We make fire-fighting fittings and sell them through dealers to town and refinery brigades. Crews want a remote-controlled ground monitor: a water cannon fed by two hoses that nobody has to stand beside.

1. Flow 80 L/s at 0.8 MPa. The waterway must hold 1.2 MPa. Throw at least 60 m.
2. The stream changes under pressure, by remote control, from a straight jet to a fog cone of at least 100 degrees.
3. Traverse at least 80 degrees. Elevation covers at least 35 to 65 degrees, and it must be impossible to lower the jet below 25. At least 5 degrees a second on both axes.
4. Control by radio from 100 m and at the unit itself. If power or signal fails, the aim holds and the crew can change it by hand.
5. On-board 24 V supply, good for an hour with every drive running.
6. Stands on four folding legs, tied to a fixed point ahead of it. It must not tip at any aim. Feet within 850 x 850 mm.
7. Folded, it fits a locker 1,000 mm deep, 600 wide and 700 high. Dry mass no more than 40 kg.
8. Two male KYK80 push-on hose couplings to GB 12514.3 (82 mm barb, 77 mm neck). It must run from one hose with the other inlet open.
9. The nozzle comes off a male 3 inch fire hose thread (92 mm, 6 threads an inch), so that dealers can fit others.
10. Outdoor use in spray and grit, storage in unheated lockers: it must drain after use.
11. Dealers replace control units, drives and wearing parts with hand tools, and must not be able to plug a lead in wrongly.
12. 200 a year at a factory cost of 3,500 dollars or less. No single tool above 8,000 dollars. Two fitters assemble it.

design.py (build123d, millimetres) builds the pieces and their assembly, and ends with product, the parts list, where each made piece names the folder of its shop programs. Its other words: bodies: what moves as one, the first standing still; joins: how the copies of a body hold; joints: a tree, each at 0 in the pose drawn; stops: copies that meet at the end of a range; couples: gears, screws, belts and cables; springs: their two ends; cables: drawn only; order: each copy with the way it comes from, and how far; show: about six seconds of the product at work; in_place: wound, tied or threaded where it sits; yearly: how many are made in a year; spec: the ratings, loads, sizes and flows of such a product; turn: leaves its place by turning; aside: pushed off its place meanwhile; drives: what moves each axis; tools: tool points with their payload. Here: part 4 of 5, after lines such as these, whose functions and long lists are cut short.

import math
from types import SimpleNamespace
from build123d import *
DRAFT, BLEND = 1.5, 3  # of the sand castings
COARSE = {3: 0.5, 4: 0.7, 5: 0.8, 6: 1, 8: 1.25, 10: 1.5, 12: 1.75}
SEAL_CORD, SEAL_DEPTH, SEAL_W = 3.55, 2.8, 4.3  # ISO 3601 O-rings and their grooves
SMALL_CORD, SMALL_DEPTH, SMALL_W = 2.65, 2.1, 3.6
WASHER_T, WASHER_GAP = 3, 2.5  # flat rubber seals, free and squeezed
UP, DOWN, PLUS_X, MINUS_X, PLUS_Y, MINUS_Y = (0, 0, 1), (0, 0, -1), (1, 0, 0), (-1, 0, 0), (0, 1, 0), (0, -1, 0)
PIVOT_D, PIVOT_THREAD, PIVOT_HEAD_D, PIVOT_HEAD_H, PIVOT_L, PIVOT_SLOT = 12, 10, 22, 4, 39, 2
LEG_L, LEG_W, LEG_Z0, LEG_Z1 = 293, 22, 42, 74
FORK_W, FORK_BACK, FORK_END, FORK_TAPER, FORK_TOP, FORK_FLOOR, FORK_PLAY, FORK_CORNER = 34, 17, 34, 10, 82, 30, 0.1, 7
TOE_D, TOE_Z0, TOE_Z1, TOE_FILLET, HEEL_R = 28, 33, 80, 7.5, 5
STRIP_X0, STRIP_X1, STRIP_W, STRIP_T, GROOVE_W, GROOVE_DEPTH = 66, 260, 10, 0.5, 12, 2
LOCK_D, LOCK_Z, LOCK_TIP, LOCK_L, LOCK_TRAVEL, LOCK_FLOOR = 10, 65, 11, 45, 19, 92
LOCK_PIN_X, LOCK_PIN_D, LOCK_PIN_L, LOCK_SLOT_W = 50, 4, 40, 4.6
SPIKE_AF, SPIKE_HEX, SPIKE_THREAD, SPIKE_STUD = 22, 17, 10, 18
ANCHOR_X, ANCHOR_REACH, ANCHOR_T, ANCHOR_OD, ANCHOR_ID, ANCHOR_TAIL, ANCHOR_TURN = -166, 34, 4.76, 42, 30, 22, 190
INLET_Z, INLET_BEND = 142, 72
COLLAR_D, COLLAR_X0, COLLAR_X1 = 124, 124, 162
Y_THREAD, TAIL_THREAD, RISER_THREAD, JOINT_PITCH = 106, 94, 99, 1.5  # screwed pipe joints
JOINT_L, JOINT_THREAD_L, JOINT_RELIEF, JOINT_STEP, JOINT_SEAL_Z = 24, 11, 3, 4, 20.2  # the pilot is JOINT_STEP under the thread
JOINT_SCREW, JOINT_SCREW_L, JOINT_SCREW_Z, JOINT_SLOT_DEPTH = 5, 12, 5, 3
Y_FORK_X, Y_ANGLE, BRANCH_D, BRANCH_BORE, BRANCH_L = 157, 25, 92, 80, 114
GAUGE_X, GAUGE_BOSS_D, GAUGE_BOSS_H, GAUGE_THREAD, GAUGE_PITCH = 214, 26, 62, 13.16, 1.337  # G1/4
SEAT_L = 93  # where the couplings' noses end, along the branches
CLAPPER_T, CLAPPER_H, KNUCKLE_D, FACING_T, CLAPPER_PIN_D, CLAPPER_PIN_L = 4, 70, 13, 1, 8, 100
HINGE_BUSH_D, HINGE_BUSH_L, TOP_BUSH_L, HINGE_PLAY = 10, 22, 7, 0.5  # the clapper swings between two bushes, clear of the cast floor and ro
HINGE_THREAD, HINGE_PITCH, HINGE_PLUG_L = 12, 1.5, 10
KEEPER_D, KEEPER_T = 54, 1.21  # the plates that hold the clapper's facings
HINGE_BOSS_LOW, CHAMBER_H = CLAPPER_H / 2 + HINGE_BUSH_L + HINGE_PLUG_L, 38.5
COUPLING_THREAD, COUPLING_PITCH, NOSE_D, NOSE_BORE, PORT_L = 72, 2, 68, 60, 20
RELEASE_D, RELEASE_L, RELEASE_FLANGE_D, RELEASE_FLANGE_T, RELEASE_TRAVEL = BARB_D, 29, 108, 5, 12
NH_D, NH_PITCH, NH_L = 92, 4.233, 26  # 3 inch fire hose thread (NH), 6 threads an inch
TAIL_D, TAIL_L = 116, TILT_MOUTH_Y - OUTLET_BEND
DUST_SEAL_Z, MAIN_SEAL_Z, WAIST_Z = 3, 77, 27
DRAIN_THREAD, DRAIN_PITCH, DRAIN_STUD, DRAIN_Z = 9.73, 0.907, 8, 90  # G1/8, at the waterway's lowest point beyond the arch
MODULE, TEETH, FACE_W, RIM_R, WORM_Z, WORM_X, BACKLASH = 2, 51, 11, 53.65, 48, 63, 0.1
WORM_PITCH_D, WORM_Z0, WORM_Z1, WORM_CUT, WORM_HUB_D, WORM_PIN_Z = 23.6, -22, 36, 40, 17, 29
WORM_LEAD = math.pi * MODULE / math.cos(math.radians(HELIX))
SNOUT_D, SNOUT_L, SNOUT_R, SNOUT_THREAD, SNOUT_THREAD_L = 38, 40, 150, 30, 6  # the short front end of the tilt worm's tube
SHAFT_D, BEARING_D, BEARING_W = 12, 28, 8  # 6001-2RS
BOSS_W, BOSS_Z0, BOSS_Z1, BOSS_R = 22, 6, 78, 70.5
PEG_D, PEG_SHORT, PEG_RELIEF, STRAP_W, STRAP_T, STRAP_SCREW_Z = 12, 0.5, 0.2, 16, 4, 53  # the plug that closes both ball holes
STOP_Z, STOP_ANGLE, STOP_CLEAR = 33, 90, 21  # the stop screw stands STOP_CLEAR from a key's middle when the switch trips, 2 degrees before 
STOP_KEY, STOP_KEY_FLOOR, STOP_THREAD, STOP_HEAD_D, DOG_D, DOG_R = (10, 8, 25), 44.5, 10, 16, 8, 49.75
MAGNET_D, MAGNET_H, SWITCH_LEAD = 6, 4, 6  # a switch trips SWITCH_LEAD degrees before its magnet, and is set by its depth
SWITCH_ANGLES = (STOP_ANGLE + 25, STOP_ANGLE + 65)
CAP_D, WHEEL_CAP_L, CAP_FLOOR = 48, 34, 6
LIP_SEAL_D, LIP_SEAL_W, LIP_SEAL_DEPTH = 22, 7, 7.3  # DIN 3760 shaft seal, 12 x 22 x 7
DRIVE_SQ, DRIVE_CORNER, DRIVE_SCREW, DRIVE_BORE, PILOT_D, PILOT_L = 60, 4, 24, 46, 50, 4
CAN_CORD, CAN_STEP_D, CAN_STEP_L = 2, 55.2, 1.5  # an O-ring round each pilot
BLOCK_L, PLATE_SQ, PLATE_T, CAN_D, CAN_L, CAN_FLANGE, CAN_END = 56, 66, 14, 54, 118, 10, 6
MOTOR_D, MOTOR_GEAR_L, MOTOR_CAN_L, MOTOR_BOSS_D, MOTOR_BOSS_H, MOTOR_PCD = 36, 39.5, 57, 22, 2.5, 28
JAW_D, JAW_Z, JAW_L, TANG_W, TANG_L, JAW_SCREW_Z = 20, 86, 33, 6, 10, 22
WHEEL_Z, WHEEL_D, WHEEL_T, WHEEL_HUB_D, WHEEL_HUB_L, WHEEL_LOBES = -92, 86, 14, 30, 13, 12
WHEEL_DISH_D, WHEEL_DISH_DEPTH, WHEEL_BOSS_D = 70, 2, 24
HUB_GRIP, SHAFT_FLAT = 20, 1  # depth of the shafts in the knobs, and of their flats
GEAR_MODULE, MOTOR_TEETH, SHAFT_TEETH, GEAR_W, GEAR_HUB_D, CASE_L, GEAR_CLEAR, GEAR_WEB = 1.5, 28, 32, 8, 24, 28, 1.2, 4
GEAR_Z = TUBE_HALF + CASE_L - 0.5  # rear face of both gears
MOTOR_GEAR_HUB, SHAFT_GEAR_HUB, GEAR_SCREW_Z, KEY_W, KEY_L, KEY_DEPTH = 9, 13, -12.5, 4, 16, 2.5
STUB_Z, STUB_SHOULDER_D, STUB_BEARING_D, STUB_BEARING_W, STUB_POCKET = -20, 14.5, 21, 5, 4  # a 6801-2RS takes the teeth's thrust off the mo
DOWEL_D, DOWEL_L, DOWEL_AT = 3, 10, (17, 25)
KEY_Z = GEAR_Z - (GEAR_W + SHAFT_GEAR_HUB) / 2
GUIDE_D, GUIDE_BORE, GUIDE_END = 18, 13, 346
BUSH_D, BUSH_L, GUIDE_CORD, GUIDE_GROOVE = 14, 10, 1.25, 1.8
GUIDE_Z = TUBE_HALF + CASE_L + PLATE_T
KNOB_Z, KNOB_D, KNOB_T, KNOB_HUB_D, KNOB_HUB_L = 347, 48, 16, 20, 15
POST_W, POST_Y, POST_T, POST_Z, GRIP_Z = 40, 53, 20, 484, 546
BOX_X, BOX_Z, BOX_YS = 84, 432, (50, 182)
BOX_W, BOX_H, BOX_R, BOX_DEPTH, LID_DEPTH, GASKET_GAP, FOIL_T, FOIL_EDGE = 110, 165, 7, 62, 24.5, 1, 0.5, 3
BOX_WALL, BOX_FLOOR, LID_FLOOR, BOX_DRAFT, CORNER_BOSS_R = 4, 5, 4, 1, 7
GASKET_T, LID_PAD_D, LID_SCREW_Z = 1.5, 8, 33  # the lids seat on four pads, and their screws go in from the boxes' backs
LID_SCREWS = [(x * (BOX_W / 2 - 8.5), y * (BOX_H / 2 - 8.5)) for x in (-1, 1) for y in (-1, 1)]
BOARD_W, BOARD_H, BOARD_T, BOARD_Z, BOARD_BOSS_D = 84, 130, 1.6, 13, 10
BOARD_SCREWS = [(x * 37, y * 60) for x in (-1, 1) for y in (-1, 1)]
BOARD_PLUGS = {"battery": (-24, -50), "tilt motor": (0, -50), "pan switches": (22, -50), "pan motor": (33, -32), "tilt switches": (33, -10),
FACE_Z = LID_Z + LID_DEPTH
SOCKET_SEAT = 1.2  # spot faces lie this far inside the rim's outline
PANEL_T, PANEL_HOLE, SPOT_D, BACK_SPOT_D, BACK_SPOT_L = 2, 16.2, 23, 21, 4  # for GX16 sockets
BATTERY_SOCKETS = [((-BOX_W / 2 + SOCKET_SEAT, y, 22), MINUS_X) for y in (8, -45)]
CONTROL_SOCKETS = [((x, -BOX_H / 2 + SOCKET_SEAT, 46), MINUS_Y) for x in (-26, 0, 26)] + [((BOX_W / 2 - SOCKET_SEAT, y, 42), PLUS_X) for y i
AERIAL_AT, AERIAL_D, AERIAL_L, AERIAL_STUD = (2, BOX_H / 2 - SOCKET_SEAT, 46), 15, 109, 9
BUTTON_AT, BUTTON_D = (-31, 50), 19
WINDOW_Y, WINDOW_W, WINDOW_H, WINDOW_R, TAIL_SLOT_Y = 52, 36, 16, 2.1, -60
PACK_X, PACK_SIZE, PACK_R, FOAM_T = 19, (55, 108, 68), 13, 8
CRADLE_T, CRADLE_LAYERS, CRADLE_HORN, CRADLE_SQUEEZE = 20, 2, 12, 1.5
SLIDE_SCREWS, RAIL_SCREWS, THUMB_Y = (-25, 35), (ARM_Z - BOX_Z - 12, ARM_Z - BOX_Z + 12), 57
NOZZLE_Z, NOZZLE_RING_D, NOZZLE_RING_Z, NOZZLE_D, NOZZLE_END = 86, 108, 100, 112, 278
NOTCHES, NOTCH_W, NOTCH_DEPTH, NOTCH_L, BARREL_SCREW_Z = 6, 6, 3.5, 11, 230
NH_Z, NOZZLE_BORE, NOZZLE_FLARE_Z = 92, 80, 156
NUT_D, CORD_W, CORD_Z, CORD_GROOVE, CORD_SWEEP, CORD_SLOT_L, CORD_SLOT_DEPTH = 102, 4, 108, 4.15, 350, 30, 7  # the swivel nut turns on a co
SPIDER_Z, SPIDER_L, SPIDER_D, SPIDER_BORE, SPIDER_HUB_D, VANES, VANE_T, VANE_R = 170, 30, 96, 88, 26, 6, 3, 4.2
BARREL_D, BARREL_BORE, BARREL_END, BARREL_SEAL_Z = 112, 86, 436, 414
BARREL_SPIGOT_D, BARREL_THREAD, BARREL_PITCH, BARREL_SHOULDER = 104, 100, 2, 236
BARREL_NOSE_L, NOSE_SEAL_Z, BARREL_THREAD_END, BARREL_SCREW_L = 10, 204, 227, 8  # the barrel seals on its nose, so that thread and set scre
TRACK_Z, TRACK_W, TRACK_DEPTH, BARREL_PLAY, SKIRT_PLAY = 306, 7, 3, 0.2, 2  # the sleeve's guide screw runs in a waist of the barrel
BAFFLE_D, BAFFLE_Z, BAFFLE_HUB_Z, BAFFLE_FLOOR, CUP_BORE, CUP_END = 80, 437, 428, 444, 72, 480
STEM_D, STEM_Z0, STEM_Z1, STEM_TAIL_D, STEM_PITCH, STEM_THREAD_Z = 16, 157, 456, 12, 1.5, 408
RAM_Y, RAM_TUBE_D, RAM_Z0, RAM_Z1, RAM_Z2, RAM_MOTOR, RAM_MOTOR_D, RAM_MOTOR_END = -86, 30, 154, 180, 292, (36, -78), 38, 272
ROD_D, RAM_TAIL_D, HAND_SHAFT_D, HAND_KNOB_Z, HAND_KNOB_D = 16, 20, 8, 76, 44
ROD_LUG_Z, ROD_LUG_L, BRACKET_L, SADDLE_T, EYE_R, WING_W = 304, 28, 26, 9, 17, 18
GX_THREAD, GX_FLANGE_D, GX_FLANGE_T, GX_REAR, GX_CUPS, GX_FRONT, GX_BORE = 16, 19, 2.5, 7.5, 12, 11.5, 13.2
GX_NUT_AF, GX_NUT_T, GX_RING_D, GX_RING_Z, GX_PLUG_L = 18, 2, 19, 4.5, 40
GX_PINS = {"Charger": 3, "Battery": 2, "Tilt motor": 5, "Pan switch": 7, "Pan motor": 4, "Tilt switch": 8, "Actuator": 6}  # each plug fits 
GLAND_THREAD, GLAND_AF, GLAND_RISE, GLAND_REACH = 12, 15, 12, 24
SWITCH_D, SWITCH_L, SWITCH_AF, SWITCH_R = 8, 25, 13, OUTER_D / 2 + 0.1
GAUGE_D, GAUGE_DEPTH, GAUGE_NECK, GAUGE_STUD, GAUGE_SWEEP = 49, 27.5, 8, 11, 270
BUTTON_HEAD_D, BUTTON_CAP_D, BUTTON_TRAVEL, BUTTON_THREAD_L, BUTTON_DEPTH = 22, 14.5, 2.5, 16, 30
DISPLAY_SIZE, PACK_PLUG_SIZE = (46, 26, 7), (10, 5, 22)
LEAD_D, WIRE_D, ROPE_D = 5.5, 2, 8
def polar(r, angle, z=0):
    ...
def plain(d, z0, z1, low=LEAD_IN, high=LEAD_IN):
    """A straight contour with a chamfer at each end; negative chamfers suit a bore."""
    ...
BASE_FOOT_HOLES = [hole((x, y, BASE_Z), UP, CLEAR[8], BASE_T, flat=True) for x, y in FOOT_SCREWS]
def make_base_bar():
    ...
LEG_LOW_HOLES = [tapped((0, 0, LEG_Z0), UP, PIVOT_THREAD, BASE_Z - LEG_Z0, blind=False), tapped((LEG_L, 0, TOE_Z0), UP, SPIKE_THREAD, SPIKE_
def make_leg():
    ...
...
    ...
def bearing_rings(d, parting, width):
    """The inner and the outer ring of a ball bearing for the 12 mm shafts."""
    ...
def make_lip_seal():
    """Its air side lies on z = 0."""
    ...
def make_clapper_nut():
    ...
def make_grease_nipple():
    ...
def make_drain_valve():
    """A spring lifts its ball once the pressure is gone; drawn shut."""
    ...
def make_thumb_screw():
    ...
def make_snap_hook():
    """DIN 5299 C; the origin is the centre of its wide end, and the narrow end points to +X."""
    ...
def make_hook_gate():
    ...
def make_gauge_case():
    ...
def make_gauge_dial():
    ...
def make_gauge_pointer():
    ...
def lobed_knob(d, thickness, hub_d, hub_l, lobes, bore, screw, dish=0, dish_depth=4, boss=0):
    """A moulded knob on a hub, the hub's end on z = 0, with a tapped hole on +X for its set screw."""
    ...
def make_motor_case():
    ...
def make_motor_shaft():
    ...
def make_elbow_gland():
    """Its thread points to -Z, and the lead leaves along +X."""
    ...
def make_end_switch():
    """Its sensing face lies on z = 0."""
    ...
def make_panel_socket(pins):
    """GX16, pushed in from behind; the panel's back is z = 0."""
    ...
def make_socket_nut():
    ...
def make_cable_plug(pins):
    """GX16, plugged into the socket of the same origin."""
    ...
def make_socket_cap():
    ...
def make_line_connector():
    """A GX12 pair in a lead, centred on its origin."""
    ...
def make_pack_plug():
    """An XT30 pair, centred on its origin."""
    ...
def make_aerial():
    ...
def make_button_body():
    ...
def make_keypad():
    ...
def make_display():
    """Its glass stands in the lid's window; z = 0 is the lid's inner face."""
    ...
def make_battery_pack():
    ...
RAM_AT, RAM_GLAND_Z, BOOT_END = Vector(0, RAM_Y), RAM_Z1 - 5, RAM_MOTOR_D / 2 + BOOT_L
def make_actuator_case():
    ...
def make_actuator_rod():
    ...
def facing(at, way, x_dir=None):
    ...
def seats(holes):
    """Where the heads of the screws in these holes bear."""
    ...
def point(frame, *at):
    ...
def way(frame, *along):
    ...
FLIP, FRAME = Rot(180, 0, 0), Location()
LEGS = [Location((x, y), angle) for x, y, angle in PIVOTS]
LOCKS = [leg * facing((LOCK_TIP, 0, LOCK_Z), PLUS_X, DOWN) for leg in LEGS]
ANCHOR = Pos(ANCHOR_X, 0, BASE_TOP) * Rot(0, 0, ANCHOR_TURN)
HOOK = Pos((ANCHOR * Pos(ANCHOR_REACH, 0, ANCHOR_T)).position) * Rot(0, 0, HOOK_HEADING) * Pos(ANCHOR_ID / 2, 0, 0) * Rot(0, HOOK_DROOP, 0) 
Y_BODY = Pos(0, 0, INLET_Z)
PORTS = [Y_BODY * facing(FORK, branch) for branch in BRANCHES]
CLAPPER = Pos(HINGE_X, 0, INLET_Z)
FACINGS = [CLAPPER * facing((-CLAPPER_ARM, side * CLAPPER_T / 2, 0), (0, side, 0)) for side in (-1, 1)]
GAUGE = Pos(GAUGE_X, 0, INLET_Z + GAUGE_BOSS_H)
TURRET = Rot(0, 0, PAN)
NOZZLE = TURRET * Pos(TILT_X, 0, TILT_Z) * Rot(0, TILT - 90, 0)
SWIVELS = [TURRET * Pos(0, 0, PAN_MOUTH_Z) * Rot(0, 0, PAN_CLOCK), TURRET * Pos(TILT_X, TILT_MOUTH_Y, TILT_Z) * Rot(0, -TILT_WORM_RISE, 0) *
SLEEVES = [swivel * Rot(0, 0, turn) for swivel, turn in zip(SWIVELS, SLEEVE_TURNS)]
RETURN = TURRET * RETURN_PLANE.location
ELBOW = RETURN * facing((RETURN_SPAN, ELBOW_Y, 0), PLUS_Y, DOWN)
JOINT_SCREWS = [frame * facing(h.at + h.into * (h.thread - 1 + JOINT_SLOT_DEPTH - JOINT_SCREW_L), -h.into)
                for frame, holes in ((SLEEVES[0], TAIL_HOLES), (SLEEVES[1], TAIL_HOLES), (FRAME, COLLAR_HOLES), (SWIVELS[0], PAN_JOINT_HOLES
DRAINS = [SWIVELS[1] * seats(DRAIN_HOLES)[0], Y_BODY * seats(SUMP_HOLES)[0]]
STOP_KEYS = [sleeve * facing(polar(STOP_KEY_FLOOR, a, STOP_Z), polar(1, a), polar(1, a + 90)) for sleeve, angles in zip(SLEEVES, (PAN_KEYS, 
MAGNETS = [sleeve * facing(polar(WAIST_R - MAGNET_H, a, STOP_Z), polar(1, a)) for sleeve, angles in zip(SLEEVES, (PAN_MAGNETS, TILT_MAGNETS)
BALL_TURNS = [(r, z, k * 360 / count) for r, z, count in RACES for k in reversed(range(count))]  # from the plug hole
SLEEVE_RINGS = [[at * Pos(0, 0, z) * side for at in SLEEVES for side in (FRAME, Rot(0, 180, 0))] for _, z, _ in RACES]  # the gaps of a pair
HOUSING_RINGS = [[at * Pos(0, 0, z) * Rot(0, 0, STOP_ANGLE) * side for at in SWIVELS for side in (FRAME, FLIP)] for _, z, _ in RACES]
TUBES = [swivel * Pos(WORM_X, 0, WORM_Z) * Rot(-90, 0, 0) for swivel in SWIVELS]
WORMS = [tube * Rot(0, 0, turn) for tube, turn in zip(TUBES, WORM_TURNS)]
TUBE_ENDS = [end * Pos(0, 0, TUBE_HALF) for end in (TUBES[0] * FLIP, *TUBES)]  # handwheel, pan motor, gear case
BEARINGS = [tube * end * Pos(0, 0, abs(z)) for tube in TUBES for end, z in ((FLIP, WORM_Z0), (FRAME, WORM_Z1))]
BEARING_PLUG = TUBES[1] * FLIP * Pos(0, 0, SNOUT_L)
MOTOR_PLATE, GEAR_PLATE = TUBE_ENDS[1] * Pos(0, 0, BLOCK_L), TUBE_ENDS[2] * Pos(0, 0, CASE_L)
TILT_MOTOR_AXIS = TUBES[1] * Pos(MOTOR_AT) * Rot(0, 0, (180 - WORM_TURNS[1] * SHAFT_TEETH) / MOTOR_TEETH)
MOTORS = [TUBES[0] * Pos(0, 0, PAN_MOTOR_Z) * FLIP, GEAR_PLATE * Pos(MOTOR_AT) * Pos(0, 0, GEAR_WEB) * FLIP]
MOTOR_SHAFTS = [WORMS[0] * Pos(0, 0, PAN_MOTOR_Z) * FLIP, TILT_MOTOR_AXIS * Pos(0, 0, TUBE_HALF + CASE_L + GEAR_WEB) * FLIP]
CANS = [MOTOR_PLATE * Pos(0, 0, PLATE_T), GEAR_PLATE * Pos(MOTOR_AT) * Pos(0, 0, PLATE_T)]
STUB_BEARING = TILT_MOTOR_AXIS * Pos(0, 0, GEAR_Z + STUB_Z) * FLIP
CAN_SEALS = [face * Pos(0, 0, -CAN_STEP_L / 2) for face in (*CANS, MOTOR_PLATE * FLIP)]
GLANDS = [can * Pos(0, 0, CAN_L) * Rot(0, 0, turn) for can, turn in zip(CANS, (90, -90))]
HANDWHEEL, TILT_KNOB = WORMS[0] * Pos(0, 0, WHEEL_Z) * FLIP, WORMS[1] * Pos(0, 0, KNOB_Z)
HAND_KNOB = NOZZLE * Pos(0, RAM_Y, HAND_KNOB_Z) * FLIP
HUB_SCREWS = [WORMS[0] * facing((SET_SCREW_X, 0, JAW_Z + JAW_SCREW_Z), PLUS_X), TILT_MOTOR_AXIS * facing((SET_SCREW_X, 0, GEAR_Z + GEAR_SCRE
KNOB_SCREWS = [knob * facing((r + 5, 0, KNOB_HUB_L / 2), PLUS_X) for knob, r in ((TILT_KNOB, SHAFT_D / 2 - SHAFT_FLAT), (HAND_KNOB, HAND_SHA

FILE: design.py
SWITCHES = [swivel * facing(polar(SWITCH_R, a, STOP_Z), polar(1, a), UP) for swivel in SWIVELS for a in SWITCH_ANGLES]
POST, GRIP = (TURRET * facing((0, POST_Y + POST_T, GRIP_Z), side, PLUS_X) for side in (MINUS_Y, PLUS_Y))
BOXES = [TURRET * facing((BOX_X, y, BOX_Z), PLUS_X, PLUS_Y) for y in BOX_YS]
LIDS = [box * Pos(0, 0, FACE_Z) * Rot(0, 180, 0) for box in BOXES]
SOCKETS = [box * facing(at, out) * Pos(0, 0, -PANEL_T) for box, sockets in zip(BOXES, (BATTERY_SOCKETS, CONTROL_SOCKETS)) for at, out in sockets]
SOCKET_KINDS = ["Charger", "Battery", *list(GX_PINS)[1:]]
AERIAL = BOXES[1] * facing(AERIAL_AT, PLUS_Y, PLUS_X)
AERIAL_WALL = BOX_WALL - SOCKET_SEAT + (BOX_DEPTH - AERIAL_AT[2] + 13 / 2) * math.tan(math.radians(DRAFT))
BUTTON = BOXES[0] * Pos(*BUTTON_AT, FACE_Z)
PACK = BOXES[0] * Pos(PACK_X, 0, (BOX_FLOOR + FACE_Z - LID_FLOOR) / 2)
PACK_PLUG = BOXES[0] * facing((-22, -6, 58), MINUS_Y, PLUS_X)
LINE_CONNECTORS = [TURRET * facing((166, 165, 263), (3, 4, -1)), TURRET * facing((46, 76, 216), (2, 1, 4))]
ROD_LUG, BRACKET = NOZZLE * Pos(0, 0, ROD_LUG_Z), NOZZLE * Pos(0, 0, BRACKET_Z)
BRACKET_SEATS, LUG_SEATS = ([frame * seat for seat in seats(holes)] for frame, holes in ((BRACKET, BRACKET_WING_HOLES), (ROD_LUG, LUG_WING_HOLES)))

if __name__ == "__main__":
    base_bar, leg, leg_strip, pivot_screw, lock_bolt, lock_spring, spike = make_base_bar(), make_leg(), make_leg_strip(), make_pivot_screw(), make_lock_bolt(), make_lock_spring(), make_spike()
    coupling, release_collar, stop_ring, clapper_facing, facing_plate = make_coupling(), make_release_collar(), make_stop_ring(), make_clapper_facing(), make_facing_plate()
    swivel_sleeve, stop_screw, worm, motor_can, ball = make_swivel_sleeve(), make_stop_screw(), make_worm(), make_motor_can(), make_ball()
    large_sleeve_race, small_sleeve_race, large_housing_race, small_housing_race = make_large_sleeve_race(), make_small_sleeve_race(), make_large_housing_race(), make_small_housing_race()
    box_rail, box_slide, box_gasket, battery_pad, battery_cradle = make_box_rail(), make_box_slide(), make_box_gasket(), make_battery_pad(), make_battery_cradle()
    motor_case, motor_shaft, elbow_gland, end_switch = make_motor_case(), make_motor_shaft(), make_elbow_gland(), make_end_switch()
    battery_socket, socket_nut, battery_lead_plug, race_plug = make_panel_socket(GX_PINS["Battery"]), make_socket_nut(), make_cable_plug(GX_PINS["Battery"]), make_race_plug()
    worm_pin, lock_pin, grease_nipple, thumb_screw = spring_pin(PIN_D, PIN_L), spring_pin(LOCK_PIN_D, LOCK_PIN_L), make_grease_nipple(), make_thumb_screw()
    (inner_ring, outer_ring), (stub_inner_ring, stub_outer_ring) = bearing_rings(BEARING_D, 17.1, BEARING_W), bearing_rings(STUB_BEARING_D, 14.9, STUB_BEARING_W)
    case_dowel, stop_key, magnet = dowel(DOWEL_D, DOWEL_L), parallel_key(*STOP_KEY), round_part(plain(MAGNET_D, 0, MAGNET_H, 0.2, 0.2))
    coupling_seal, swivel_seal, dust_seal, can_seal = o_ring(71.5, SMALL_CORD), o_ring(97.5, SEAL_CORD), o_ring(104, SMALL_CORD), o_ring(PILOT_D, CAN_CORD)
    foot_screw, cap_bolt, can_screw, case_screw, lid_screw = cap_screw(8, 30), cap_screw(4, 16), cap_screw(4, 35), cap_screw(4, 25), cap_screw(4, 40)
    motor_screw, board_screw, post_screw, rail_screw = cap_screw(3, 12), cap_screw(3, 8), cap_screw(6, 25), cap_screw(6, 16)
    sunk_motor_screw, slide_screw, wing_screw, lug_screw = countersunk_screw(3, 10), countersunk_screw(5, 12), countersunk_screw(5, 16), countersunk_screw(4, 16)
    joint_screw, hub_screw, knob_screw, tail_screw = set_screw(JOINT_SCREW, JOINT_SCREW_L), set_screw(5, 6), set_screw(4, 5), set_screw(6, 6)
    tail_seal, arch_seal, strap_screw, drain_valve = o_ring(85, SMALL_CORD), o_ring(90, SMALL_CORD), cap_screw(6, 12), make_drain_valve()
    assembly = Compound(children=[
        FRAME * base_bar,  # Base bar-1
        *[at * leg for at in LEGS],  # Leg
        *[at * Pos(0, 0, LEG_Z1 - GROOVE_DEPTH) * leg_strip for at in LEGS],  # Leg strip
        *[at * Pos(0, 0, FORK_TOP) * Rot(0, 0, 60) * pivot_screw for at in LEGS],  # Pivot screw
        *[at * Pos(LEG_L, 0, 0) * spike for at in LEGS],  # Spike
        *[at * lock_bolt for at in LOCKS],  # Lock bolt
        *[at * Pos(0, 0, LOCK_L) * lock_spring for at in LOCKS],  # Lock spring
        *[at * facing((LOCK_PIN_X, LOCK_PIN_L / 2, LOCK_Z), PLUS_Y) * lock_pin for at in LEGS],  # Lock pin
        ANCHOR * make_anchor_plate(),  # Anchor plate-1
        ANCHOR * Pos(0, 0, ANCHOR_T) * cap_screw(8, 20),  # Anchor bolt-1
        HOOK * make_snap_hook(),  # Snap hook-1
        HOOK * make_hook_gate(),  # Hook gate-1
        FRAME * make_inlet_elbow(),  # Inlet elbow-1
        *[at * foot_screw for at in seats(BASE_FOOT_HOLES)],  # Foot screw
        Y_BODY * make_y_body(),  # Y body-1
        facing((COLLAR_X1 - JOINT_SEAL_Z, 0, INLET_Z), PLUS_X) * o_ring(97.5, SMALL_CORD),  # Collar seal-1
        *[at * joint_screw for at in JOINT_SCREWS],  # Joint screw
        CLAPPER * make_clapper(),  # Clapper-1
        *[at * clapper_facing for at in FACINGS],  # Clapper facing
        *[at * Pos(0, 0, FACING_T) * facing_plate for at in FACINGS],  # Facing plate
        FACINGS[0] * Pos(0, 0, FACING_T + KEEPER_T) * cap_screw(5, 16),  # Clapper screw-1
        FACINGS[1] * Pos(0, 0, FACING_T + KEEPER_T) * make_clapper_nut(),  # Clapper nut-1
        CLAPPER * Pos(0, 0, HINGE_PLUG_L - HINGE_BOSS_LOW) * dowel(CLAPPER_PIN_D, CLAPPER_PIN_L),  # Clapper pin-1
        CLAPPER * FLIP * Pos(0, 0, HINGE_BOSS_LOW) * round_part(shank(HINGE_THREAD, HINGE_PLUG_L), key=6, key_depth=5),  # Hinge plug-1
        CLAPPER * Pos(0, 0, HINGE_PLUG_L - HINGE_BOSS_LOW) * flat_ring(HINGE_BUSH_D, CLAPPER_PIN_D, HINGE_BUSH_L),  # Hinge bush-1
        CLAPPER * Pos(0, 0, CLAPPER_H / 2 + HINGE_PLAY) * flat_ring(HINGE_BUSH_D, CLAPPER_PIN_D, TOP_BUSH_L),  # Top bush-1
        *[at * coupling for at in PORTS],  # Coupling
        *[at * Pos(0, 0, BRANCH_L) * stop_ring for at in PORTS],  # Stop ring
        *[at * Pos(0, 0, NECK_Z + RELEASE_TRAVEL) * release_collar for at in PORTS],  # Release collar
        *[at * Pos(0, 0, BRANCH_L - SMALL_W / 2) * coupling_seal for at in PORTS],  # Coupling seal
        GAUGE * make_gauge_case(),  # Gauge case-1
        GAUGE * make_gauge_dial(),  # Gauge dial-1
        GAUGE * make_gauge_pointer(),  # Gauge pointer-1
        *[at * swivel_sleeve for at in SLEEVES],  # Swivel sleeve
        SWIVELS[0] * make_pan_housing(),  # Pan housing-1
        SWIVELS[1] * make_tilt_housing(),  # Tilt housing-1
        *[at * Pos(0, 0, MAIN_SEAL_Z) * swivel_seal for at in SWIVELS],  # Swivel seal
        *[at * Pos(0, 0, JOINT_SEAL_Z - TAIL_L) * tail_seal for at in SLEEVES],  # Tail seal
        *[at * Pos(0, 0, DUST_SEAL_Z) * dust_seal for at in SLEEVES],  # Dust seal
        *[at * stop_key for at in STOP_KEYS],  # Stop key
        *[at * magnet for at in MAGNETS],  # Magnet
        *[at * large_sleeve_race for at in SLEEVE_RINGS[0]],  # Large sleeve race
        *[at * small_sleeve_race for at in SLEEVE_RINGS[1]],  # Small sleeve race

        *[at * large_housing_race for at in HOUSING_RINGS[0]],  # Large housing race
        *[at * small_housing_race for at in HOUSING_RINGS[1]],  # Small housing race
        *[at * Pos(polar(r, STOP_ANGLE + turn, z)) * ball for at in SWIVELS for r, z, turn in BALL_TURNS],  # Ball
        *[at * race_plug for at in SWIVELS],  # Race plug
        *[at * seats(STRAP_HOLES)[1] * strap_screw for at in SWIVELS],  # Strap screw
        *[at * facing((0, BOSS_R + STRAP_T + PIVOT_HEAD_H, STOP_Z), PLUS_Y) * stop_screw for at in SWIVELS],  # Stop screw
        *[at * end_switch for at in SWITCHES],  # End switch
        *[at * seats(NIPPLE_HOLES)[0] * grease_nipple for at in SWIVELS],  # Grease nipple
        TURRET * make_riser(),  # Riser-1
        RETURN * make_return_bend(),  # Return bend-1
        ELBOW * make_tilt_elbow(),  # Tilt elbow-1
        *[at * Pos(0, 0, -JOINT_SEAL_Z) * arch_seal for at in (Pos(0, 0, RISER_Z), ELBOW)],  # Arch seal
        *[at * drain_valve for at in DRAINS],  # Drain valve
        NOZZLE * make_outlet_elbow(),  # Outlet elbow-1
        *[at * worm for at in WORMS],  # Worm
        WORMS[0] * make_pan_shaft(),  # Pan shaft-1
        WORMS[1] * make_tilt_shaft(),  # Tilt shaft-1
        *[at * facing((PIN_L / 2, 0, WORM_PIN_Z), PLUS_X) * worm_pin for at in WORMS],  # Worm pin
        *[at * inner_ring for at in BEARINGS],  # Bearing inner ring
        *[at * outer_ring for at in BEARINGS],  # Bearing outer ring
        TUBE_ENDS[0] * make_wheel_cap(),  # Wheel cap-1
        TUBE_ENDS[0] * Pos(0, 0, LIP_SEAL_Z + LIP_SEAL_W) * FLIP * make_lip_seal(),  # Shaft seal-1
        TUBE_ENDS[1] * make_motor_block(),  # Motor block-1
        BEARING_PLUG * make_bearing_plug(),  # Bearing plug-1
        TUBE_ENDS[2] * make_gear_case(),  # Gear case-1
        *[GEAR_PLATE * Pos(p.X, p.Y, -DOWEL_L / 2) * case_dowel for p in DOWELS],  # Case dowel
        *[at * Pos(p.X, p.Y, CAP_FLOOR) * cap_bolt for at in TUBE_ENDS for p in CAP_SCREWS],  # Cap screw
        MOTOR_PLATE * make_motor_plate(),  # Motor plate-1
        GEAR_PLATE * make_gear_plate(),  # Gear plate-1
        *[at * motor_case for at in MOTORS],  # Gearmotor
        *[at * motor_shaft for at in MOTOR_SHAFTS],  # Gearmotor shaft
        *[MOTOR_PLATE * Pos(p.X, p.Y, PILOT_L) * FLIP * motor_screw for p in MOTOR_SCREWS],  # Pan motor screw
        *[GEAR_PLATE * Pos(MOTOR_AT + p) * FLIP * sunk_motor_screw for p in MOTOR_SCREWS],  # Tilt motor screw
        WORMS[0] * Pos(0, 0, JAW_Z) * make_motor_coupling(),  # Motor coupling-1
        TILT_MOTOR_AXIS * Pos(0, 0, GEAR_Z) * make_motor_gear(),  # Motor gear-1
        STUB_BEARING * stub_inner_ring,  # Gear bearing inner ring-1
        STUB_BEARING * stub_outer_ring,  # Gear bearing outer ring-1
        WORMS[1] * Pos(0, 0, GEAR_Z) * make_shaft_gear(),  # Shaft gear-1
        WORMS[1] * facing((SHAFT_D / 2 - KEY_DEPTH, 0, KEY_Z), PLUS_X, UP) * parallel_key(KEY_W, KEY_W, KEY_L),  # Key-1
        *[at * hub_screw for at in HUB_SCREWS],  # Hub screw
        *[at * knob_screw for at in KNOB_SCREWS],  # Knob screw
        *[at * motor_can for at in CANS],  # Motor can
        *[at * can_seal for at in CAN_SEALS],  # Can seal
        *[at * Pos(p.X, p.Y, CAN_FLANGE) * can_screw for at in CANS for p in DRIVE_SCREWS],  # Can screw
        *[GEAR_PLATE * Pos(p.X, p.Y, PLATE_T) * case_screw for p in CASE_SCREWS],  # Case screw
        *[at * elbow_gland for at in GLANDS],  # Gland
        TUBES[1] * Pos(0, 0, GUIDE_Z) * make_guide_tube(),  # Guide tube-1
        TUBES[1] * Pos(0, 0, GUIDE_END - BUSH_L - GUIDE_GROOVE / 2) * o_ring(BUSH_D - 2 * GUIDE_CORD, GUIDE_CORD),  # Guide seal-1
        TUBES[1] * Pos(0, 0, GUIDE_END - BUSH_L) * round_part(plain(BUSH_D, 0, BUSH_L, 0.2, 0.2), plain(SHAFT_D + 0.04, 0, BUSH_L, -0.2, -0.2)),  # Guide bush-1
        HANDWHEEL * lobed_knob(WHEEL_D, WHEEL_T, WHEEL_HUB_D, WHEEL_HUB_L, WHEEL_LOBES, SHAFT_D, 5, WHEEL_DISH_D, WHEEL_DISH_DEPTH, WHEEL_BOSS_D),  # Handwheel-1
        HANDWHEEL * facing((SHAFT_D / 2 - SHAFT_FLAT + 10, 0, WHEEL_HUB_L / 2), PLUS_X) * set_screw(5, 10),  # Handwheel screw-1
        TILT_KNOB * lobed_knob(KNOB_D, KNOB_T, KNOB_HUB_D, KNOB_HUB_L, WHEEL_LOBES, SHAFT_D, 4, KNOB_D - 10),  # Tilt knob-1
        TILT_KNOB * Pos(0, 0, KNOB_HUB_L + KNOB_T - 4) * round_part(plain(KNOB_D - 10, 0, 4, 0.2), [(0, 0), (0, 1), (KNOB_D / 2 - 8, 1), (KNOB_D / 2 - 7, 4)]),  # Knob cap-1
        POST * make_handle_post(),  # Handle post-1
        GRIP * make_grip(),  # Grip-1
        POST * seats(POST_HOLES)[0] * cap_screw(10, 30),  # Grip screw-1
        *[POST * seat * post_screw for seat in seats(POST_HOLES)[1:]],  # Post screw
        *[at * box_rail for at in BOXES],  # Box rail
        *[at * seat * rail_screw for at in BOXES for seat in seats(RAIL_HOLES[:2])],  # Rail screw
        *[at * box_slide for at in BOXES],  # Box slide
        *[at * Pos(0, y, BOX_FLOOR) * slide_screw for at in BOXES for y in SLIDE_SCREWS],  # Slide screw
        *[at * Pos(0, THUMB_Y, DOVE_FLOOR - 16) * FLIP * thumb_screw for at in BOXES],  # Thumb screw
        BOXES[0] * make_battery_box(),  # Battery box-1
        BOXES[1] * make_control_box(),  # Control box-1
        *[at * Pos(0, 0, BOX_DEPTH) * box_gasket for at in BOXES],  # Box gasket
        LIDS[0] * make_battery_lid(),  # Battery lid-1
        LIDS[1] * make_control_lid(),  # Control lid-1
        *[at * facing((x, y, LID_SCREW_Z), DOWN) * lid_screw for at in BOXES for x, y in LID_SCREWS],  # Lid screw
        BOXES[0] * Pos(0, 0, FACE_Z) * make_face_foil(),  # Face foil-1
        BOXES[1] * Pos(0, 0, FACE_Z) * make_keypad(),  # Keypad-1
        BOXES[1] * Pos(0, WINDOW_Y, FACE_Z - LID_FLOOR) * make_display(),  # Display-1
        BOXES[1] * Pos(0, 0, BOARD_Z) * make_control_board(),  # Control board-1
        *[BOXES[1] * Pos(x, y, BOARD_Z + BOARD_T) * board_screw for x, y in BOARD_SCREWS],  # Board screw
        AERIAL * make_aerial(),  # Aerial-1
        AERIAL * FLIP * Pos(0, 0, AERIAL_WALL) * hex_nut(8, 13, 4),  # Aerial nut-1
        PACK * make_battery_pack(),  # Battery-1
        PACK_PLUG * make_pack_plug(),  # Battery plug-1
        *[PACK * side * Pos(0, 0, (BOX_FLOOR - FACE_Z + LID_FLOOR) / 2) * battery_pad for side in (FRAME, FLIP)],  # Battery pad
        *[BOXES[0] * Pos(0, 0, BOARD_Z + CRADLE_T * (k + 0.5)) * side * Pos(0, 0, -CRADLE_T / 2) * battery_cradle for k in range(CRADLE_LAYERS) for side in (FRAME, FLIP)],  # Battery cradle
        BUTTON * make_button_body(),  # Power switch-1
        BUTTON * round_part(plain(BUTTON_CAP_D, -0.5, 2.3, 0, 0.25)[1:]),  # Power button-1
        BUTTON * FLIP * Pos(0, 0, LID_FLOOR) * hex_nut(BUTTON_D, BUTTON_HEAD_D, 3),  # Switch nut-1
        SOCKETS[0] * make_panel_socket(GX_PINS["Charger"]),  # Charger socket-1
        *[at * battery_socket for at in SOCKETS[1:3]],  # Battery socket
        SOCKETS[3] * make_panel_socket(GX_PINS["Tilt motor"]),  # Tilt motor socket-1
        SOCKETS[4] * make_panel_socket(GX_PINS["Pan switch"]),  # Pan switch socket-1
        SOCKETS[5] * make_panel_socket(GX_PINS["Pan motor"]),  # Pan motor socket-1
        SOCKETS[6] * make_panel_socket(GX_PINS["Tilt switch"]),  # Tilt switch socket-1
        SOCKETS[7] * make_panel_socket(GX_PINS["Actuator"]),  # Actuator socket-1
        *[at * socket_nut for at in SOCKETS],  # Socket nut
        SOCKETS[0] * make_socket_cap(),  # Socket cap-1
        *[at * battery_lead_plug for at in SOCKETS[1:3]],  # Battery lead plug
        SOCKETS[3] * make_cable_plug(GX_PINS["Tilt motor"]),  # Tilt motor lead plug-1
        SOCKETS[4] * make_cable_plug(GX_PINS["Pan switch"]),  # Pan switch lead plug-1
        SOCKETS[5] * make_cable_plug(GX_PINS["Pan motor"]),  # Pan motor lead plug-1
        SOCKETS[6] * make_cable_plug(GX_PINS["Tilt switch"]),  # Tilt switch lead plug-1
        SOCKETS[7] * make_cable_plug(GX_PINS["Actuator"]),  # Actuator lead plug-1
        LINE_CONNECTORS[0] * make_line_connector(),  # Motor line connector-1
        LINE_CONNECTORS[1] * make_line_connector(),  # Switch line connector-1
        NOZZLE * Pos(0, 0, WASHER_Z + WASHER_GAP - WASHER_T) * make_nozzle_washer(),  # Nozzle washer-1
        NOZZLE * make_nozzle_nut(),  # Nozzle nut-1
        NOZZLE * make_nut_cord(),  # Nut cord-1
        NOZZLE * make_nozzle_base(),  # Nozzle base-1
        NOZZLE * make_spider(),  # Spider-1
        NOZZLE * make_stem(),  # Stem-1
        NOZZLE * Pos(0, 0, SPIDER_Z) * FLIP * make_dome_nut(),  # Stem nut-1
        NOZZLE * make_barrel(),  # Barrel-1
        NOZZLE * Pos(0, 0, NOSE_SEAL_Z) * o_ring(91, SMALL_CORD),  # Barrel seal-1
        NOZZLE * facing((BARREL_RELIEF_R + BARREL_SCREW_L, 0, BARREL_SCREW_Z), PLUS_X) * set_screw(5, BARREL_SCREW_L),  # Barrel screw-1
        NOZZLE * Pos(0, 0, BARREL_SEAL_Z) * o_ring(106, SEAL_CORD),  # Sleeve seal-1
        NOZZLE * make_baffle(),  # Baffle-1
        NOZZLE * Pos(0, 0, BAFFLE_FLOOR) * hex_nut(STEM_D, 24, 8),  # Baffle nut-1
        NOZZLE * make_pattern_sleeve(),  # Pattern sleeve-1
        NOZZLE * make_nozzle_head(),  # Nozzle head-1
        NOZZLE * facing((TRACK_DEPTH - BARREL_D / 2 - 12.5, 0, TRACK_Z), MINUS_X) * set_screw(6, 12),  # Guide screw-1
        BRACKET * make_actuator_bracket(),  # Actuator bracket-1
        ROD_LUG * make_rod_lug(),  # Rod lug-1
        *[at * wing_screw for at in BRACKET_SEATS],  # Wing screw
        *[at * lug_screw for at in LUG_SEATS],  # Lug screw
        NOZZLE * make_actuator_case(),  # Actuator-1
        NOZZLE * Pos(RAM_AT) * make_actuator_rod(),  # Actuator rod-1
        NOZZLE * Pos(RAM_AT) * round_part(plain(HAND_SHAFT_D, HAND_KNOB_Z - HUB_GRIP, RAM_Z0)),  # Actuator spindle-1
        HAND_KNOB * lobed_knob(HAND_KNOB_D, 12, KNOB_HUB_D, KNOB_HUB_L, 7, HAND_SHAFT_D, 4),  # Nozzle knob-1
        ROD_LUG * seats(ROD_SCREW_HOLES)[0] * cap_screw(6, 20),  # Rod screw-1
        *[BRACKET * facing((side * (RAM_TAIL_D / 2 + 6), RAM_Y, BRACKET_L / 2), (side, 0, 0)) * tail_screw for side in (-1, 1)],  # Tail screw
    ])


# ---------------------------------------------------------------- the product
RED, BLACK, GOLD, YELLOW, SILVER, STEEL, RUBBER = "#b5121b paint", "#141416 anodised aluminium", "#d9a433 anodised aluminium", "#f2d51c plastic", "aluminium", "stainless steel", "black rubber"
BAR, STRONG_BAR, CAST, SHAFTING, HARD, EPDM = "aluminium 6061-T6", "aluminium 7075-T6", "aluminium A356", "stainless steel 303", "stainless steel 420", "rubber EPDM"
GEARMOTOR = "planetary gear motor 36 x 97, brushed, 24 V, 1 A, 60 rpm, 3 N m"
ACTUATOR = "electric linear actuator 24 V, 500 N, 6 mm/s, stroke 30, with end switches and hand spindle"
GAUGE_UNIT = "back-entry pressure gauge 50, 0 to 16 bar, G1/4"
SWITCH_UNIT = "latching push switch 19 mm, stainless, sealed, 36 V, 5 A"
HOOK_UNIT = "stainless snap hook 80 x 8 with sprung gate and screw lock, breaking force 9 kN"
AERIAL_UNIT = "whip aerial 433 MHz, M8 x 1 stud, with lock nut and coaxial lead"
JET_FORCE = 3200  # newtons: 80 L/s at 40 m/s


def thread(male, d, pitch, start, end):
    return {"male": male, "d": d, "pitch": pitch, "from": list(Vector(start)), "to": list(Vector(end))}


def on_z(male, d, pitch, z0, z1):
    return thread(male, d, pitch, (0, 0, z0), (0, 0, z1))


def joint_thread(male, d, at, way):
    return thread(male, d, JOINT_PITCH, at, Vector(at) + Vector(way) * (JOINT_THREAD_L + 0.5 * male))


def spigot_thread(d, rim, at, way, outs):
    return joint_thread(True, d, at, way)


def threads_of(holes):
    return [thread(False, h.d, h.pitch, h.at, h.at + h.into * h.thread) for h in holes]


def made(name, material, finish, *threads, **more):
    return name, {"folder": name.lower().replace(" ", "_"), "material": material, "finish": finish, **({"threads": list(threads)} if threads else {}), **more}


def standard(name, size, finish=STEEL):
    return name, {"bought": size, "finish": finish}


def unit(name, sold_as, material, finish, grams, *threads):
    return name, {"bought": sold_as, "material": material, "finish": finish, "grams": grams, **({"threads": list(threads)} if threads else {})}


def hub_thread(d, bore, hub_d, z):
    return thread(False, d, COARSE[d], (hub_d / 2, 0, z), (bore / 2, 0, z))


def some(name, count, first=1):
    return [f"{name}-{k}" for k in range(first, first + count)]


def connectors(part):
    """The copies of "socket" or "lead plug", in the order of SOCKETS."""
    return [f"{kind} {part}-{SOCKET_KINDS[:k + 1].count(kind)}" for k, kind in enumerate(SOCKET_KINDS)]


def put(copies, frame=FRAME, towards=UP, travel=40, **more):
    return {"put": [copies] if isinstance(copies, str) else copies, "from": way(frame, *towards), "travel": travel, **more}


def put_by(copy, *moves):
    """`moves` lead from the copy's place outward, each a frame and a move in it."""
    return {"put": [copy], "path": [way(frame, *move) for frame, move in moves]}


def put_each(name, places, first=1, travel=30):
    return [put(f"{name}-{k}", at, UP, travel) for k, at in enumerate(places, first)]


def group(name, steps, frame, towards, travel, **more):
    return [{"group": name, "steps": steps}, put(f"@{name}", frame, towards, travel, **more)]


def leg_steps(n):
    at = LEGS[n - 1]
    steps = [put(f"Leg-{n}"), put(f"Leg strip-{n}"), put(f"Spike-{n}", at, DOWN), put(f"Lock spring-{n}", at, MINUS_X, 110), put(f"Lock bolt-{n}", at, MINUS_X, 80), put(f"Lock pin-{n}", at, PLUS_Y)]
    return group(f"leg {n}", steps, at, PLUS_X, 60) + [put(f"Pivot screw-{n}")]


def coupling_steps(n):
    at = PORTS[n - 1]
    steps = [put(f"Coupling-{n}"), put(f"Release collar-{n}", at, DOWN, 70), put(f"Stop ring-{n}", at, DOWN), put(f"Coupling seal-{n}", at, DOWN)]
    return group(f"coupling {n}", steps, at, UP, 40)


def rings_of(seat, n):
    """The race rings of a swivel's "sleeve" or "housing", from the mouth inward."""
    return [f"{size} {seat} race-{k}" for size in ("Large", "Small") for k in (2 * n, 2 * n - 1)]


def sleeve_steps(n):
    """Screws a toothed sleeve onto its elbow, fits its stop keys, magnets and dust seal, and spreads its race rings over it like piston rings."""
    at, pair = SLEEVES[n - 1], slice(2 * n - 2, 2 * n)
    return [put(f"Tail seal-{n}", at), put(f"Swivel sleeve-{n}", at), *put_each("Joint screw", JOINT_SCREWS[pair], 2 * n - 1, 18),
            *put_each("Stop key", STOP_KEYS[pair], 2 * n - 1), *put_each("Magnet", MAGNETS[pair], 2 * n - 1), put(f"Dust seal-{n}", at, UP, 100),
            *[put(ring, at, UP, 80) for ring in rings_of("sleeve", n)]]


def ring_steps(n):
    """Squeezes a housing's race rings in through its mouth, ends side by side; they spring into their beds, gaps at the plug holes."""
    return [put(ring, SWIVELS[n - 1], DOWN, 80) for ring in rings_of("housing", n)[::-1]]


def ball_steps(n):
    """Feeds both rows through their plug holes, and closes the swivel."""
    at = SWIVELS[n - 1]
    feeds = [put(ball, at, PLUS_Y, 28, turn={"at": point(at), "axis": way(at, *UP), "angle": -turn}) for ball, (_, _, turn) in zip(some("Ball", len(BALL_TURNS), (n - 1) * len(BALL_TURNS) + 1), BALL_TURNS)]
    return feeds + [put(f"Race plug-{n}", at, PLUS_Y, 24), put([f"Strap screw-{n}", f"Stop screw-{n}"], at, PLUS_Y, 26)]


def worm_steps(n, shaft):
    at = WORMS[n - 1]
    steps = group(f"worm {n}", [put(shaft), put(f"Worm-{n}", at, DOWN, 160), put(f"Worm pin-{n}", at, PLUS_X, 20)], at, (DOWN, UP)[n - 1], 160, lead=WORM_LEAD, at=point(at))
    return steps + [put([f"Bearing inner ring-{k + 1}", f"Bearing outer ring-{k + 1}"], BEARINGS[k], UP, travel) for k, travel in zip((2 * n - 2, 2 * n - 1), (95, (70, 335)[n - 1]))]


def cap_steps(k, cap, travel):
    return [put(cap, TUBE_ENDS[k], UP, travel), put(some("Cap screw", 4, 4 * k + 1), TUBE_ENDS[k], UP, 70)]


def can_steps(n):
    at = CANS[n - 1]
    can = put_by(f"Motor can-{n}", (at, (0, 0, PILOT_L + 0.2)), (at, (0, 4 * (n == 1), 0.2)), (at, (0, 0, 110)))  # the pan motor's can passes under the other
    return [put(f"Can seal-{n}", at, UP, 110), can, put(some("Can screw", 4, 4 * n - 3), at), put(f"Gland-{n}", at, UP, 10)]


def socket_steps(first, last):
    return [step for k, at in enumerate(SOCKETS[first - 1:last], first) for step in (put_by(connectors("socket")[k - 1], (at, (0, 0, -16)), (PACK, (0, 0, 60))), put(f"Socket nut-{k}", at, UP, 12))]


def box_steps(n, body, inside, lid):
    at = BOXES[n - 1]
    steps = [put(body), put(f"Box slide-{n}", at, DOWN), put(some("Slide screw", 2, 2 * n - 1), at, UP, 70), *inside,
             *group(f"lid {n}", [*lid, put(f"Box gasket-{n}", at, DOWN)], at, UP, 40), put(some("Lid screw", 4, 4 * n - 3), at, DOWN, 80)]
    return [put(f"Box rail-{n}", at), put(some("Rail screw", 2, 2 * n - 1), at)] + group(f"box {n}", steps, at, PLUS_Y, 130) + [put(f"Thumb screw-{n}", at, DOWN, 16)]


def hinge(name, on, at, along=UP, **more):
    return {"name": name, "type": "hinge", "on": on, "moves": name, "at": point(at), "axis": way(at, *along), **more}


def slide(name, on, at, travel, along=UP, **more):
    return {**hinge(name, on, at, along, range=[0, travel], **more), "type": "slide"}


def via(body, frame, *points):
    return [(body, frame * Pos(*p)) for p in points]


def into(body, frame, z0, z1):
    """A straight end of a lead along the axis of a plug, gland or switch."""
    return [(body, frame * Pos(0, 0, z), way(frame, 0, 0, math.copysign(1, z1 - z0))) for z in (z0, z1)]

def cable(d, finish, *runs):
    stations = [station for run in runs for station in run]
    spots = [station[1].position for station in stations]
    headings = [((b - p).normalized() if b != p else Vector()) + ((p - a).normalized() if a != p else Vector()) for a, p, b in zip(spots[:1] + spots, spots, spots[1:] + spots[-1:])]
    return {"d": d, "finish": finish, "through": [[s[0], point(s[1]), s[2] if s[2:] else way(FRAME, *heading.normalized())] for s, heading in zip(stations, headings)]}


def from_plug(k):
    return into("pan", SOCKETS[k], GX_FRONT + 4.5, GX_PLUG_L)


def to_plug(k):
    return into("pan", SOCKETS[k], GX_PLUG_L, GX_FRONT + 4.5)


def to_cups(k, shift):
    return into("pan", SOCKETS[k] * Pos(shift, 0, 0), -GX_CUPS - 4, -GX_CUPS)


def from_pack_plug(side, end):
    return into("pan", PACK_PLUG * Pos(2.5 * side, 0, 0), end * PACK_PLUG_SIZE[2] / 2, end * (PACK_PLUG_SIZE[2] / 2 + 4))


def to_motor(k):
    return into("pan", GLANDS[k] * facing((0, 0, GLAND_RISE), PLUS_X), GLAND_REACH, 1)


POLES = ((1, "red plastic"), (-1, "black plastic"))


def motor_wires(k):
    end = MOTOR_GEAR_L + MOTOR_CAN_L + 6
    return [cable(WIRE_D, colour, via("pan", GLANDS[k], (0, side, GLAND_RISE - 2), (0, side, -CAN_END)), via("pan", MOTORS[k], (12 * side, 0, -end))) for side, colour in POLES]


def to_board(plug, shift=0):
    return into("pan", BOXES[1] * Pos(*BOARD_PLUGS[plug], BOARD_Z + BOARD_T) * Pos(0, shift, 0), 14, 0)


def to_joiner(k, side):
    return into("pan", LINE_CONNECTORS[k], 25 * side, 21 * side)


def coil(body, a, b, turns, r=6.5):
    axis = facing(a, Vector(b) - Vector(a), UP if a[2] == b[2] else None)
    return via(body, TURRET * axis, *[polar(r, 90 * k, (Vector(b) - Vector(a)).length * k / turns / 4) for k in range(4 * turns)])


def hank(loops=10):
    """The tether's spare length, laid in long loops with three turns round their waist."""
    points = []
    for k in range(loops):
        fan, rise = (k * 7 % loops - 4.5) / 4.5, ROPE_D / 2 + 0.5 + 3.6 * k
        for end, side in ((112, 1), (-140, -1)):
            reach, spread = end * (1 - 0.14 * fan ** 2 - 0.012 * k), 52 * fan
            points += [(0, 17 * fan + 5 * side, rise), (0.7 * reach, 0.8 * spread + 15 * side, 0.8 * rise + 1), (reach, spread, 0.6 * rise + 2), (0.7 * reach, 0.8 * spread - 15 * side, 0.8 * rise + 1)]
    return points + [(k * ROPE_D / 4 - 12, 31 * math.cos(k * math.pi / 2), 26 + 21.5 * math.sin(k * math.pi / 2)) for k in range(13)]


def knot(at, heading):
    return via("frame", Pos(*at) * Rot(0, 0, heading), *[(2.2 * k - 11, 9 * math.cos(k * math.pi / 2), 9 * math.sin(k * math.pi / 2)) for k in range(10)])


HANK = Pos(-405, -130, 0) * Rot(0, 0, 110)
WORM_TORQUE = round(3 * TEETH * 0.4)  # N m: the gearmotor's 3 N m through a worm of 40% efficiency
WORM_SPEED = round(60 * 6 / TEETH, 1)  # degrees a second, at the gearmotor's 60 rpm with no load
TILT_RATIO = SHAFT_TEETH / MOTOR_TEETH
TILT_TORQUE = int(WORM_TORQUE * TILT_RATIO * 0.97)  # N m, with spur gears of 97% efficiency
HOUSINGS, SHAFTS = ("Pan housing-1", "Tilt housing-1"), ("Pan shaft-1", "Tilt shaft-1")

product = {
    "name": "Remote-controlled portable fire monitor",
    "yearly": 200,
    "pieces": dict([
        made("Base bar", STRONG_BAR, BLACK),
        made("Leg", STRONG_BAR, BLACK, *threads_of(LEG_LOW_HOLES)),
        made("Leg strip", "PET", "#e8331c plastic"),
        made("Pivot screw", "alloy steel 42CrMo4", "zinc steel", on_z(True, PIVOT_THREAD, COARSE[PIVOT_THREAD], -PIVOT_L, PIVOT_SHOULDER)),
        made("Spike", HARD, STEEL, on_z(True, SPIKE_THREAD, COARSE[SPIKE_THREAD], TOE_Z0, TOE_Z0 + SPIKE_STUD)),
        made("Lock bolt", HARD, STEEL),
        made("Lock spring", "stainless steel 304", STEEL),
        made("Anchor plate", HARD, STEEL),
        made("Inlet elbow", CAST, RED, joint_thread(False, *COLLAR_SOCKET), spigot_thread(*INLET_SPIGOT)),
        made("Y body", CAST, RED, spigot_thread(*Y_SPIGOT), *threads_of(HINGE_HOLES[2:] + SUMP_HOLES),
             *[thread(False, COUPLING_THREAD, COUPLING_PITCH, FORK + b * (BRANCH_L - SMALL_W), FORK + b * (SEAT_L + 3)) for b in BRANCHES]),
        made("Clapper", "aluminium 6063-T6", SILVER),
        made("Clapper facing", EPDM, RUBBER),
        made("Facing plate", "stainless steel 304", STEEL),
        made("Coupling", BAR, GOLD, on_z(True, COUPLING_THREAD, COUPLING_PITCH, SEAT_L + 6, BRANCH_L - SMALL_W)),
        made("Stop ring", BAR, GOLD),
        made("Release collar", BAR, GOLD),
        made("Swivel sleeve", BAR, RED, joint_thread(False, *SLEEVE_SOCKET)),
        made("Pan housing", CAST, RED, joint_thread(False, *PAN_SOCKET)),
        made("Tilt housing", CAST, RED, joint_thread(False, *TILT_SOCKET), *threads_of(SNOUT_HOLES + DRAIN_HOLES)),
        made("Race plug", BAR, BLACK),
        made("Stop screw", "alloy steel 42CrMo4", "zinc steel", on_z(True, STOP_THREAD, COARSE[STOP_THREAD], DOG_L - STOP_SCREW_L, -PIVOT_HEAD_H - 3)),
        made("Riser", CAST, RED, spigot_thread(*RISER_SPIGOT)),
        made("Return bend", CAST, RED),
        made("Tilt elbow", CAST, RED, spigot_thread(*ELBOW_SPIGOT)),
        made("Outlet elbow", CAST, RED, on_z(True, NH_D, NH_PITCH, NH_Z, NOZZLE_Z + NH_L), spigot_thread(*OUTLET_SPIGOT)),
        made("Worm", SHAFTING, STEEL),
        made("Pan shaft", SHAFTING, STEEL),
        made("Tilt shaft", SHAFTING, STEEL),
        made("Wheel cap", BAR, BLACK),
        made("Bearing plug", BAR, BLACK, on_z(True, SNOUT_THREAD, 1, -SNOUT_THREAD_L, 0)),
        made("Motor block", BAR, BLACK),
        made("Motor plate", BAR, BLACK),
        made("Motor coupling", SHAFTING, STEEL),
        made("Motor can", BAR, BLACK),
        made("Gear case", BAR, BLACK),
        made("Gear plate", BAR, BLACK, on_z(False, GUIDE_D, 1, 0, PLATE_T)),
        made("Motor gear", "steel C45", "blackened steel"),
        made("Shaft gear", "steel C45", "blackened steel"),
        made("Guide tube", BAR, BLACK, on_z(True, GUIDE_D, 1, 1 - PLATE_T, 0)),
        made("Handle post", BAR, BLACK),
        made("Grip", BAR, BLACK),
        made("Box rail", BAR, SILVER),
        made("Box slide", BAR, SILVER),
        made("Battery box", CAST, "#c8281e paint"),
        made("Control box", CAST, "#c8281e paint"),
        made("Battery lid", CAST, "#c8281e paint"),
        made("Control lid", CAST, "#c8281e paint"),
        made("Box gasket", "foam", "black foam"),  # closed-cell EPDM sponge
        made("Face foil", "PET", YELLOW),
        made("Battery pad", "foam", "dark grey foam"),
        made("Battery cradle", "foam", "dark grey foam"),
        made("Control board", "FR4", "green"),
        made("Nozzle washer", EPDM, RUBBER),
        made("Nozzle nut", BAR, BLACK, on_z(False, NH_D, NH_PITCH, NH_Z + 1, CORD_Z)),
        made("Nozzle base", BAR, BLACK, on_z(False, BARREL_THREAD, BARREL_PITCH, NOZZLE_THREAD_Z0 + 2 * BARREL_PITCH, NOZZLE_THREAD_Z1)),
        made("Spider", BAR, BLACK),
        made("Stem", SHAFTING, STEEL, on_z(True, STEM_D, STEM_PITCH, STEM_THREAD_Z, STEM_Z1), on_z(True, STEM_TAIL_D, COARSE[STEM_TAIL_D], STEM_Z0, SPIDER_Z + 4)),
        made("Barrel", BAR, BLACK, on_z(True, BARREL_THREAD, BARREL_PITCH, NOSE_END, BARREL_THREAD_END)),
        made("Baffle", BAR, BLACK, on_z(False, STEM_D, STEM_PITCH, BAFFLE_HUB_Z, BAFFLE_FLOOR)),
        made("Pattern sleeve", BAR, BLACK),
        made("Nozzle head", EPDM, "#141416 rubber"),
        made("Actuator bracket", BAR, BLACK),
        made("Rod lug", BAR, BLACK),
        *[made(f"{size} {seat} race", "stainless spring steel 301", STEEL, flexible=True) for seat in ("sleeve", "housing") for size in ("Large", "Small")],  # hard-drawn wire, EN 10270-3 1.4310
        standard("Clapper pin", "ISO2338 8x100"),  # pins, screws and nuts are stainless, A2; the foot screws and the anchor bolt A4-80
        standard("Case dowel", "ISO2338 3x10"),
        standard("Magnet", "MAGNET 6x4", "nickel"),
        standard("Bearing inner ring", "BEARING 6001"),
        standard("Bearing outer ring", "BEARING 6001"),
        standard("Gear bearing inner ring", "BEARING 6801"),
        standard("Gear bearing outer ring", "BEARING 6801"),
        standard("Can seal", "ORING 50x2", RUBBER),  # all O-rings are NBR, 70 Shore A
        standard("Guide seal", "ORING 11.5x1.25", RUBBER),
        standard("Coupling seal", "ORING 71.5x2.65", RUBBER),
        standard("Collar seal", "ORING 97.5x2.65", RUBBER),
        standard("Tail seal", "ORING 85x2.65", RUBBER),
        standard("Arch seal", "ORING 90x2.65", RUBBER),
        standard("Swivel seal", "ORING 97.5x3.55", RUBBER),
        standard("Dust seal", "ORING 104x2.65", RUBBER),
        standard("Barrel seal", "ORING 91x2.65", RUBBER),
        standard("Sleeve seal", "ORING 106x3.55", RUBBER),
        standard("Anchor bolt", "ISO4762 M8x20"),
        standard("Foot screw", "ISO4762 M8x30"),
        standard("Cap screw", "ISO4762 M4x16"),
        standard("Can screw", "ISO4762 M4x35", "blackened steel"),
        standard("Case screw", "ISO4762 M4x25"),
        standard("Lid screw", "ISO4762 M4x40"),
        standard("Pan motor screw", "ISO4762 M3x12"),
        standard("Board screw", "ISO4762 M3x8"),
        standard("Grip screw", "ISO4762 M10x30"),
        standard("Post screw", "ISO4762 M6x25"),
        standard("Rail screw", "ISO4762 M6x16"),
        standard("Rod screw", "ISO4762 M6x20"),
        standard("Tilt motor screw", "ISO10642 M3x10"),
        standard("Slide screw", "ISO10642 M5x12"),
        standard("Wing screw", "ISO10642 M5x16", "blackened steel"),
        standard("Lug screw", "ISO10642 M4x16", "blackened steel"),
        standard("Joint screw", "ISO4026 M5x12"),
        standard("Clapper screw", "ISO4762 M5x16"),
        standard("Clapper nut", "ISO7040 M5"),
        standard("Strap screw", "ISO4762 M6x12"),
        standard("Barrel screw", "ISO4026 M5x8", "blackened steel"),
        standard("Hub screw", "ISO4026 M5x6"),
        standard("Knob screw", "ISO4026 M4x5"),
        standard("Handwheel screw", "ISO4026 M5x10"),
        standard("Guide screw", "ISO4026 M6x12"),
        standard("Tail screw", "ISO4026 M6x6", "blackened steel"),
        standard("Stem nut", "DIN1587 M12"),
        standard("Baffle nut", "ISO4035 M16x1.5"),
        unit("Ball", "precision ball 8 mm, ISO 3290 G28, hardened stainless steel 440C, 58 HRC", "stainless steel 440C", STEEL, 2.06),
        unit("Lock pin", "slotted spring pin ISO 8752 4 x 40, heavy duty, stainless", "stainless spring steel 301", STEEL, 2.4),
        unit("Stop key", "parallel key DIN6885 A 10 x 8 x 25, steel C45", "steel C45", "bright steel", 14.4),
        unit("Hinge plug", "taper screw plug DIN906 M12x1.5, stainless, hexagon socket 6", "stainless steel 316", STEEL, 7, on_z(True, HINGE_THREAD, HINGE_PITCH, 0, -HINGE_PLUG_L)),
        unit("Hinge bush", "plain bush 8 x 10 x 22, acetal", "POM", "white plastic", 0.9),
        unit("Top bush", "plain bush 8 x 10 x 7, acetal", "POM", "white plastic", 0.3),
        unit("Drain valve", "automatic drain valve G1/8, brass, sprung ball, shuts above 0.3 bar, 16 bar", "brass", "brass", 18, on_z(True, DRAIN_THREAD, DRAIN_PITCH, 0, -DRAIN_STUD)),
        unit("Nut cord", "square cord 4 x 4, polyamide 6, cut to 310", "PA6", "white plastic", 5.6),
        unit("Shaft seal", "rotary shaft seal 12 x 22 x 7, type AS, nbr", "rubber NBR", RUBBER, 4.1),
        unit("Snap hook", HOOK_UNIT, "stainless steel 316", STEEL, 57),
        unit("Hook gate", HOOK_UNIT, "stainless steel 316", STEEL, 16),
        unit("Gauge case", GAUGE_UNIT, "stainless steel 304", STEEL, 91, on_z(True, GAUGE_THREAD, GAUGE_PITCH, 0, -GAUGE_STUD)),
        unit("Gauge dial", GAUGE_UNIT, "aluminium", "white paint", 2.4),
        unit("Gauge pointer", GAUGE_UNIT, "aluminium", "black paint", 0.2),
        unit("End switch", "magnetic proximity switch M8 x 1, normally closed, 24 V, 100 mA, IP67, with lock nut", "stainless steel 303", STEEL, 10, on_z(True, SWITCH_D, 1, 0, SWITCH_SEAT - SWITCH_R)),
        unit("Grease nipple", "cone-head grease nipple M6 x 1", "zinc steel", "zinc steel", 3.1, on_z(True, 6, 1, -5.5, 0)),
        unit("Worm pin", "slotted spring pin ISO 8752 4 x 16, heavy duty, 11.24 kN", "spring steel", "oiled spring steel", 0.9),
        unit("Key", "parallel key DIN6885 A 4 x 4 x 16, steel C45", "steel C45", "bright steel", 1.9),
        unit("Guide bush", "wrapped composite bush 12 x 14 x 10", "mild steel strip with sintered bronze and PTFE lining", "tin-plated steel", 3),
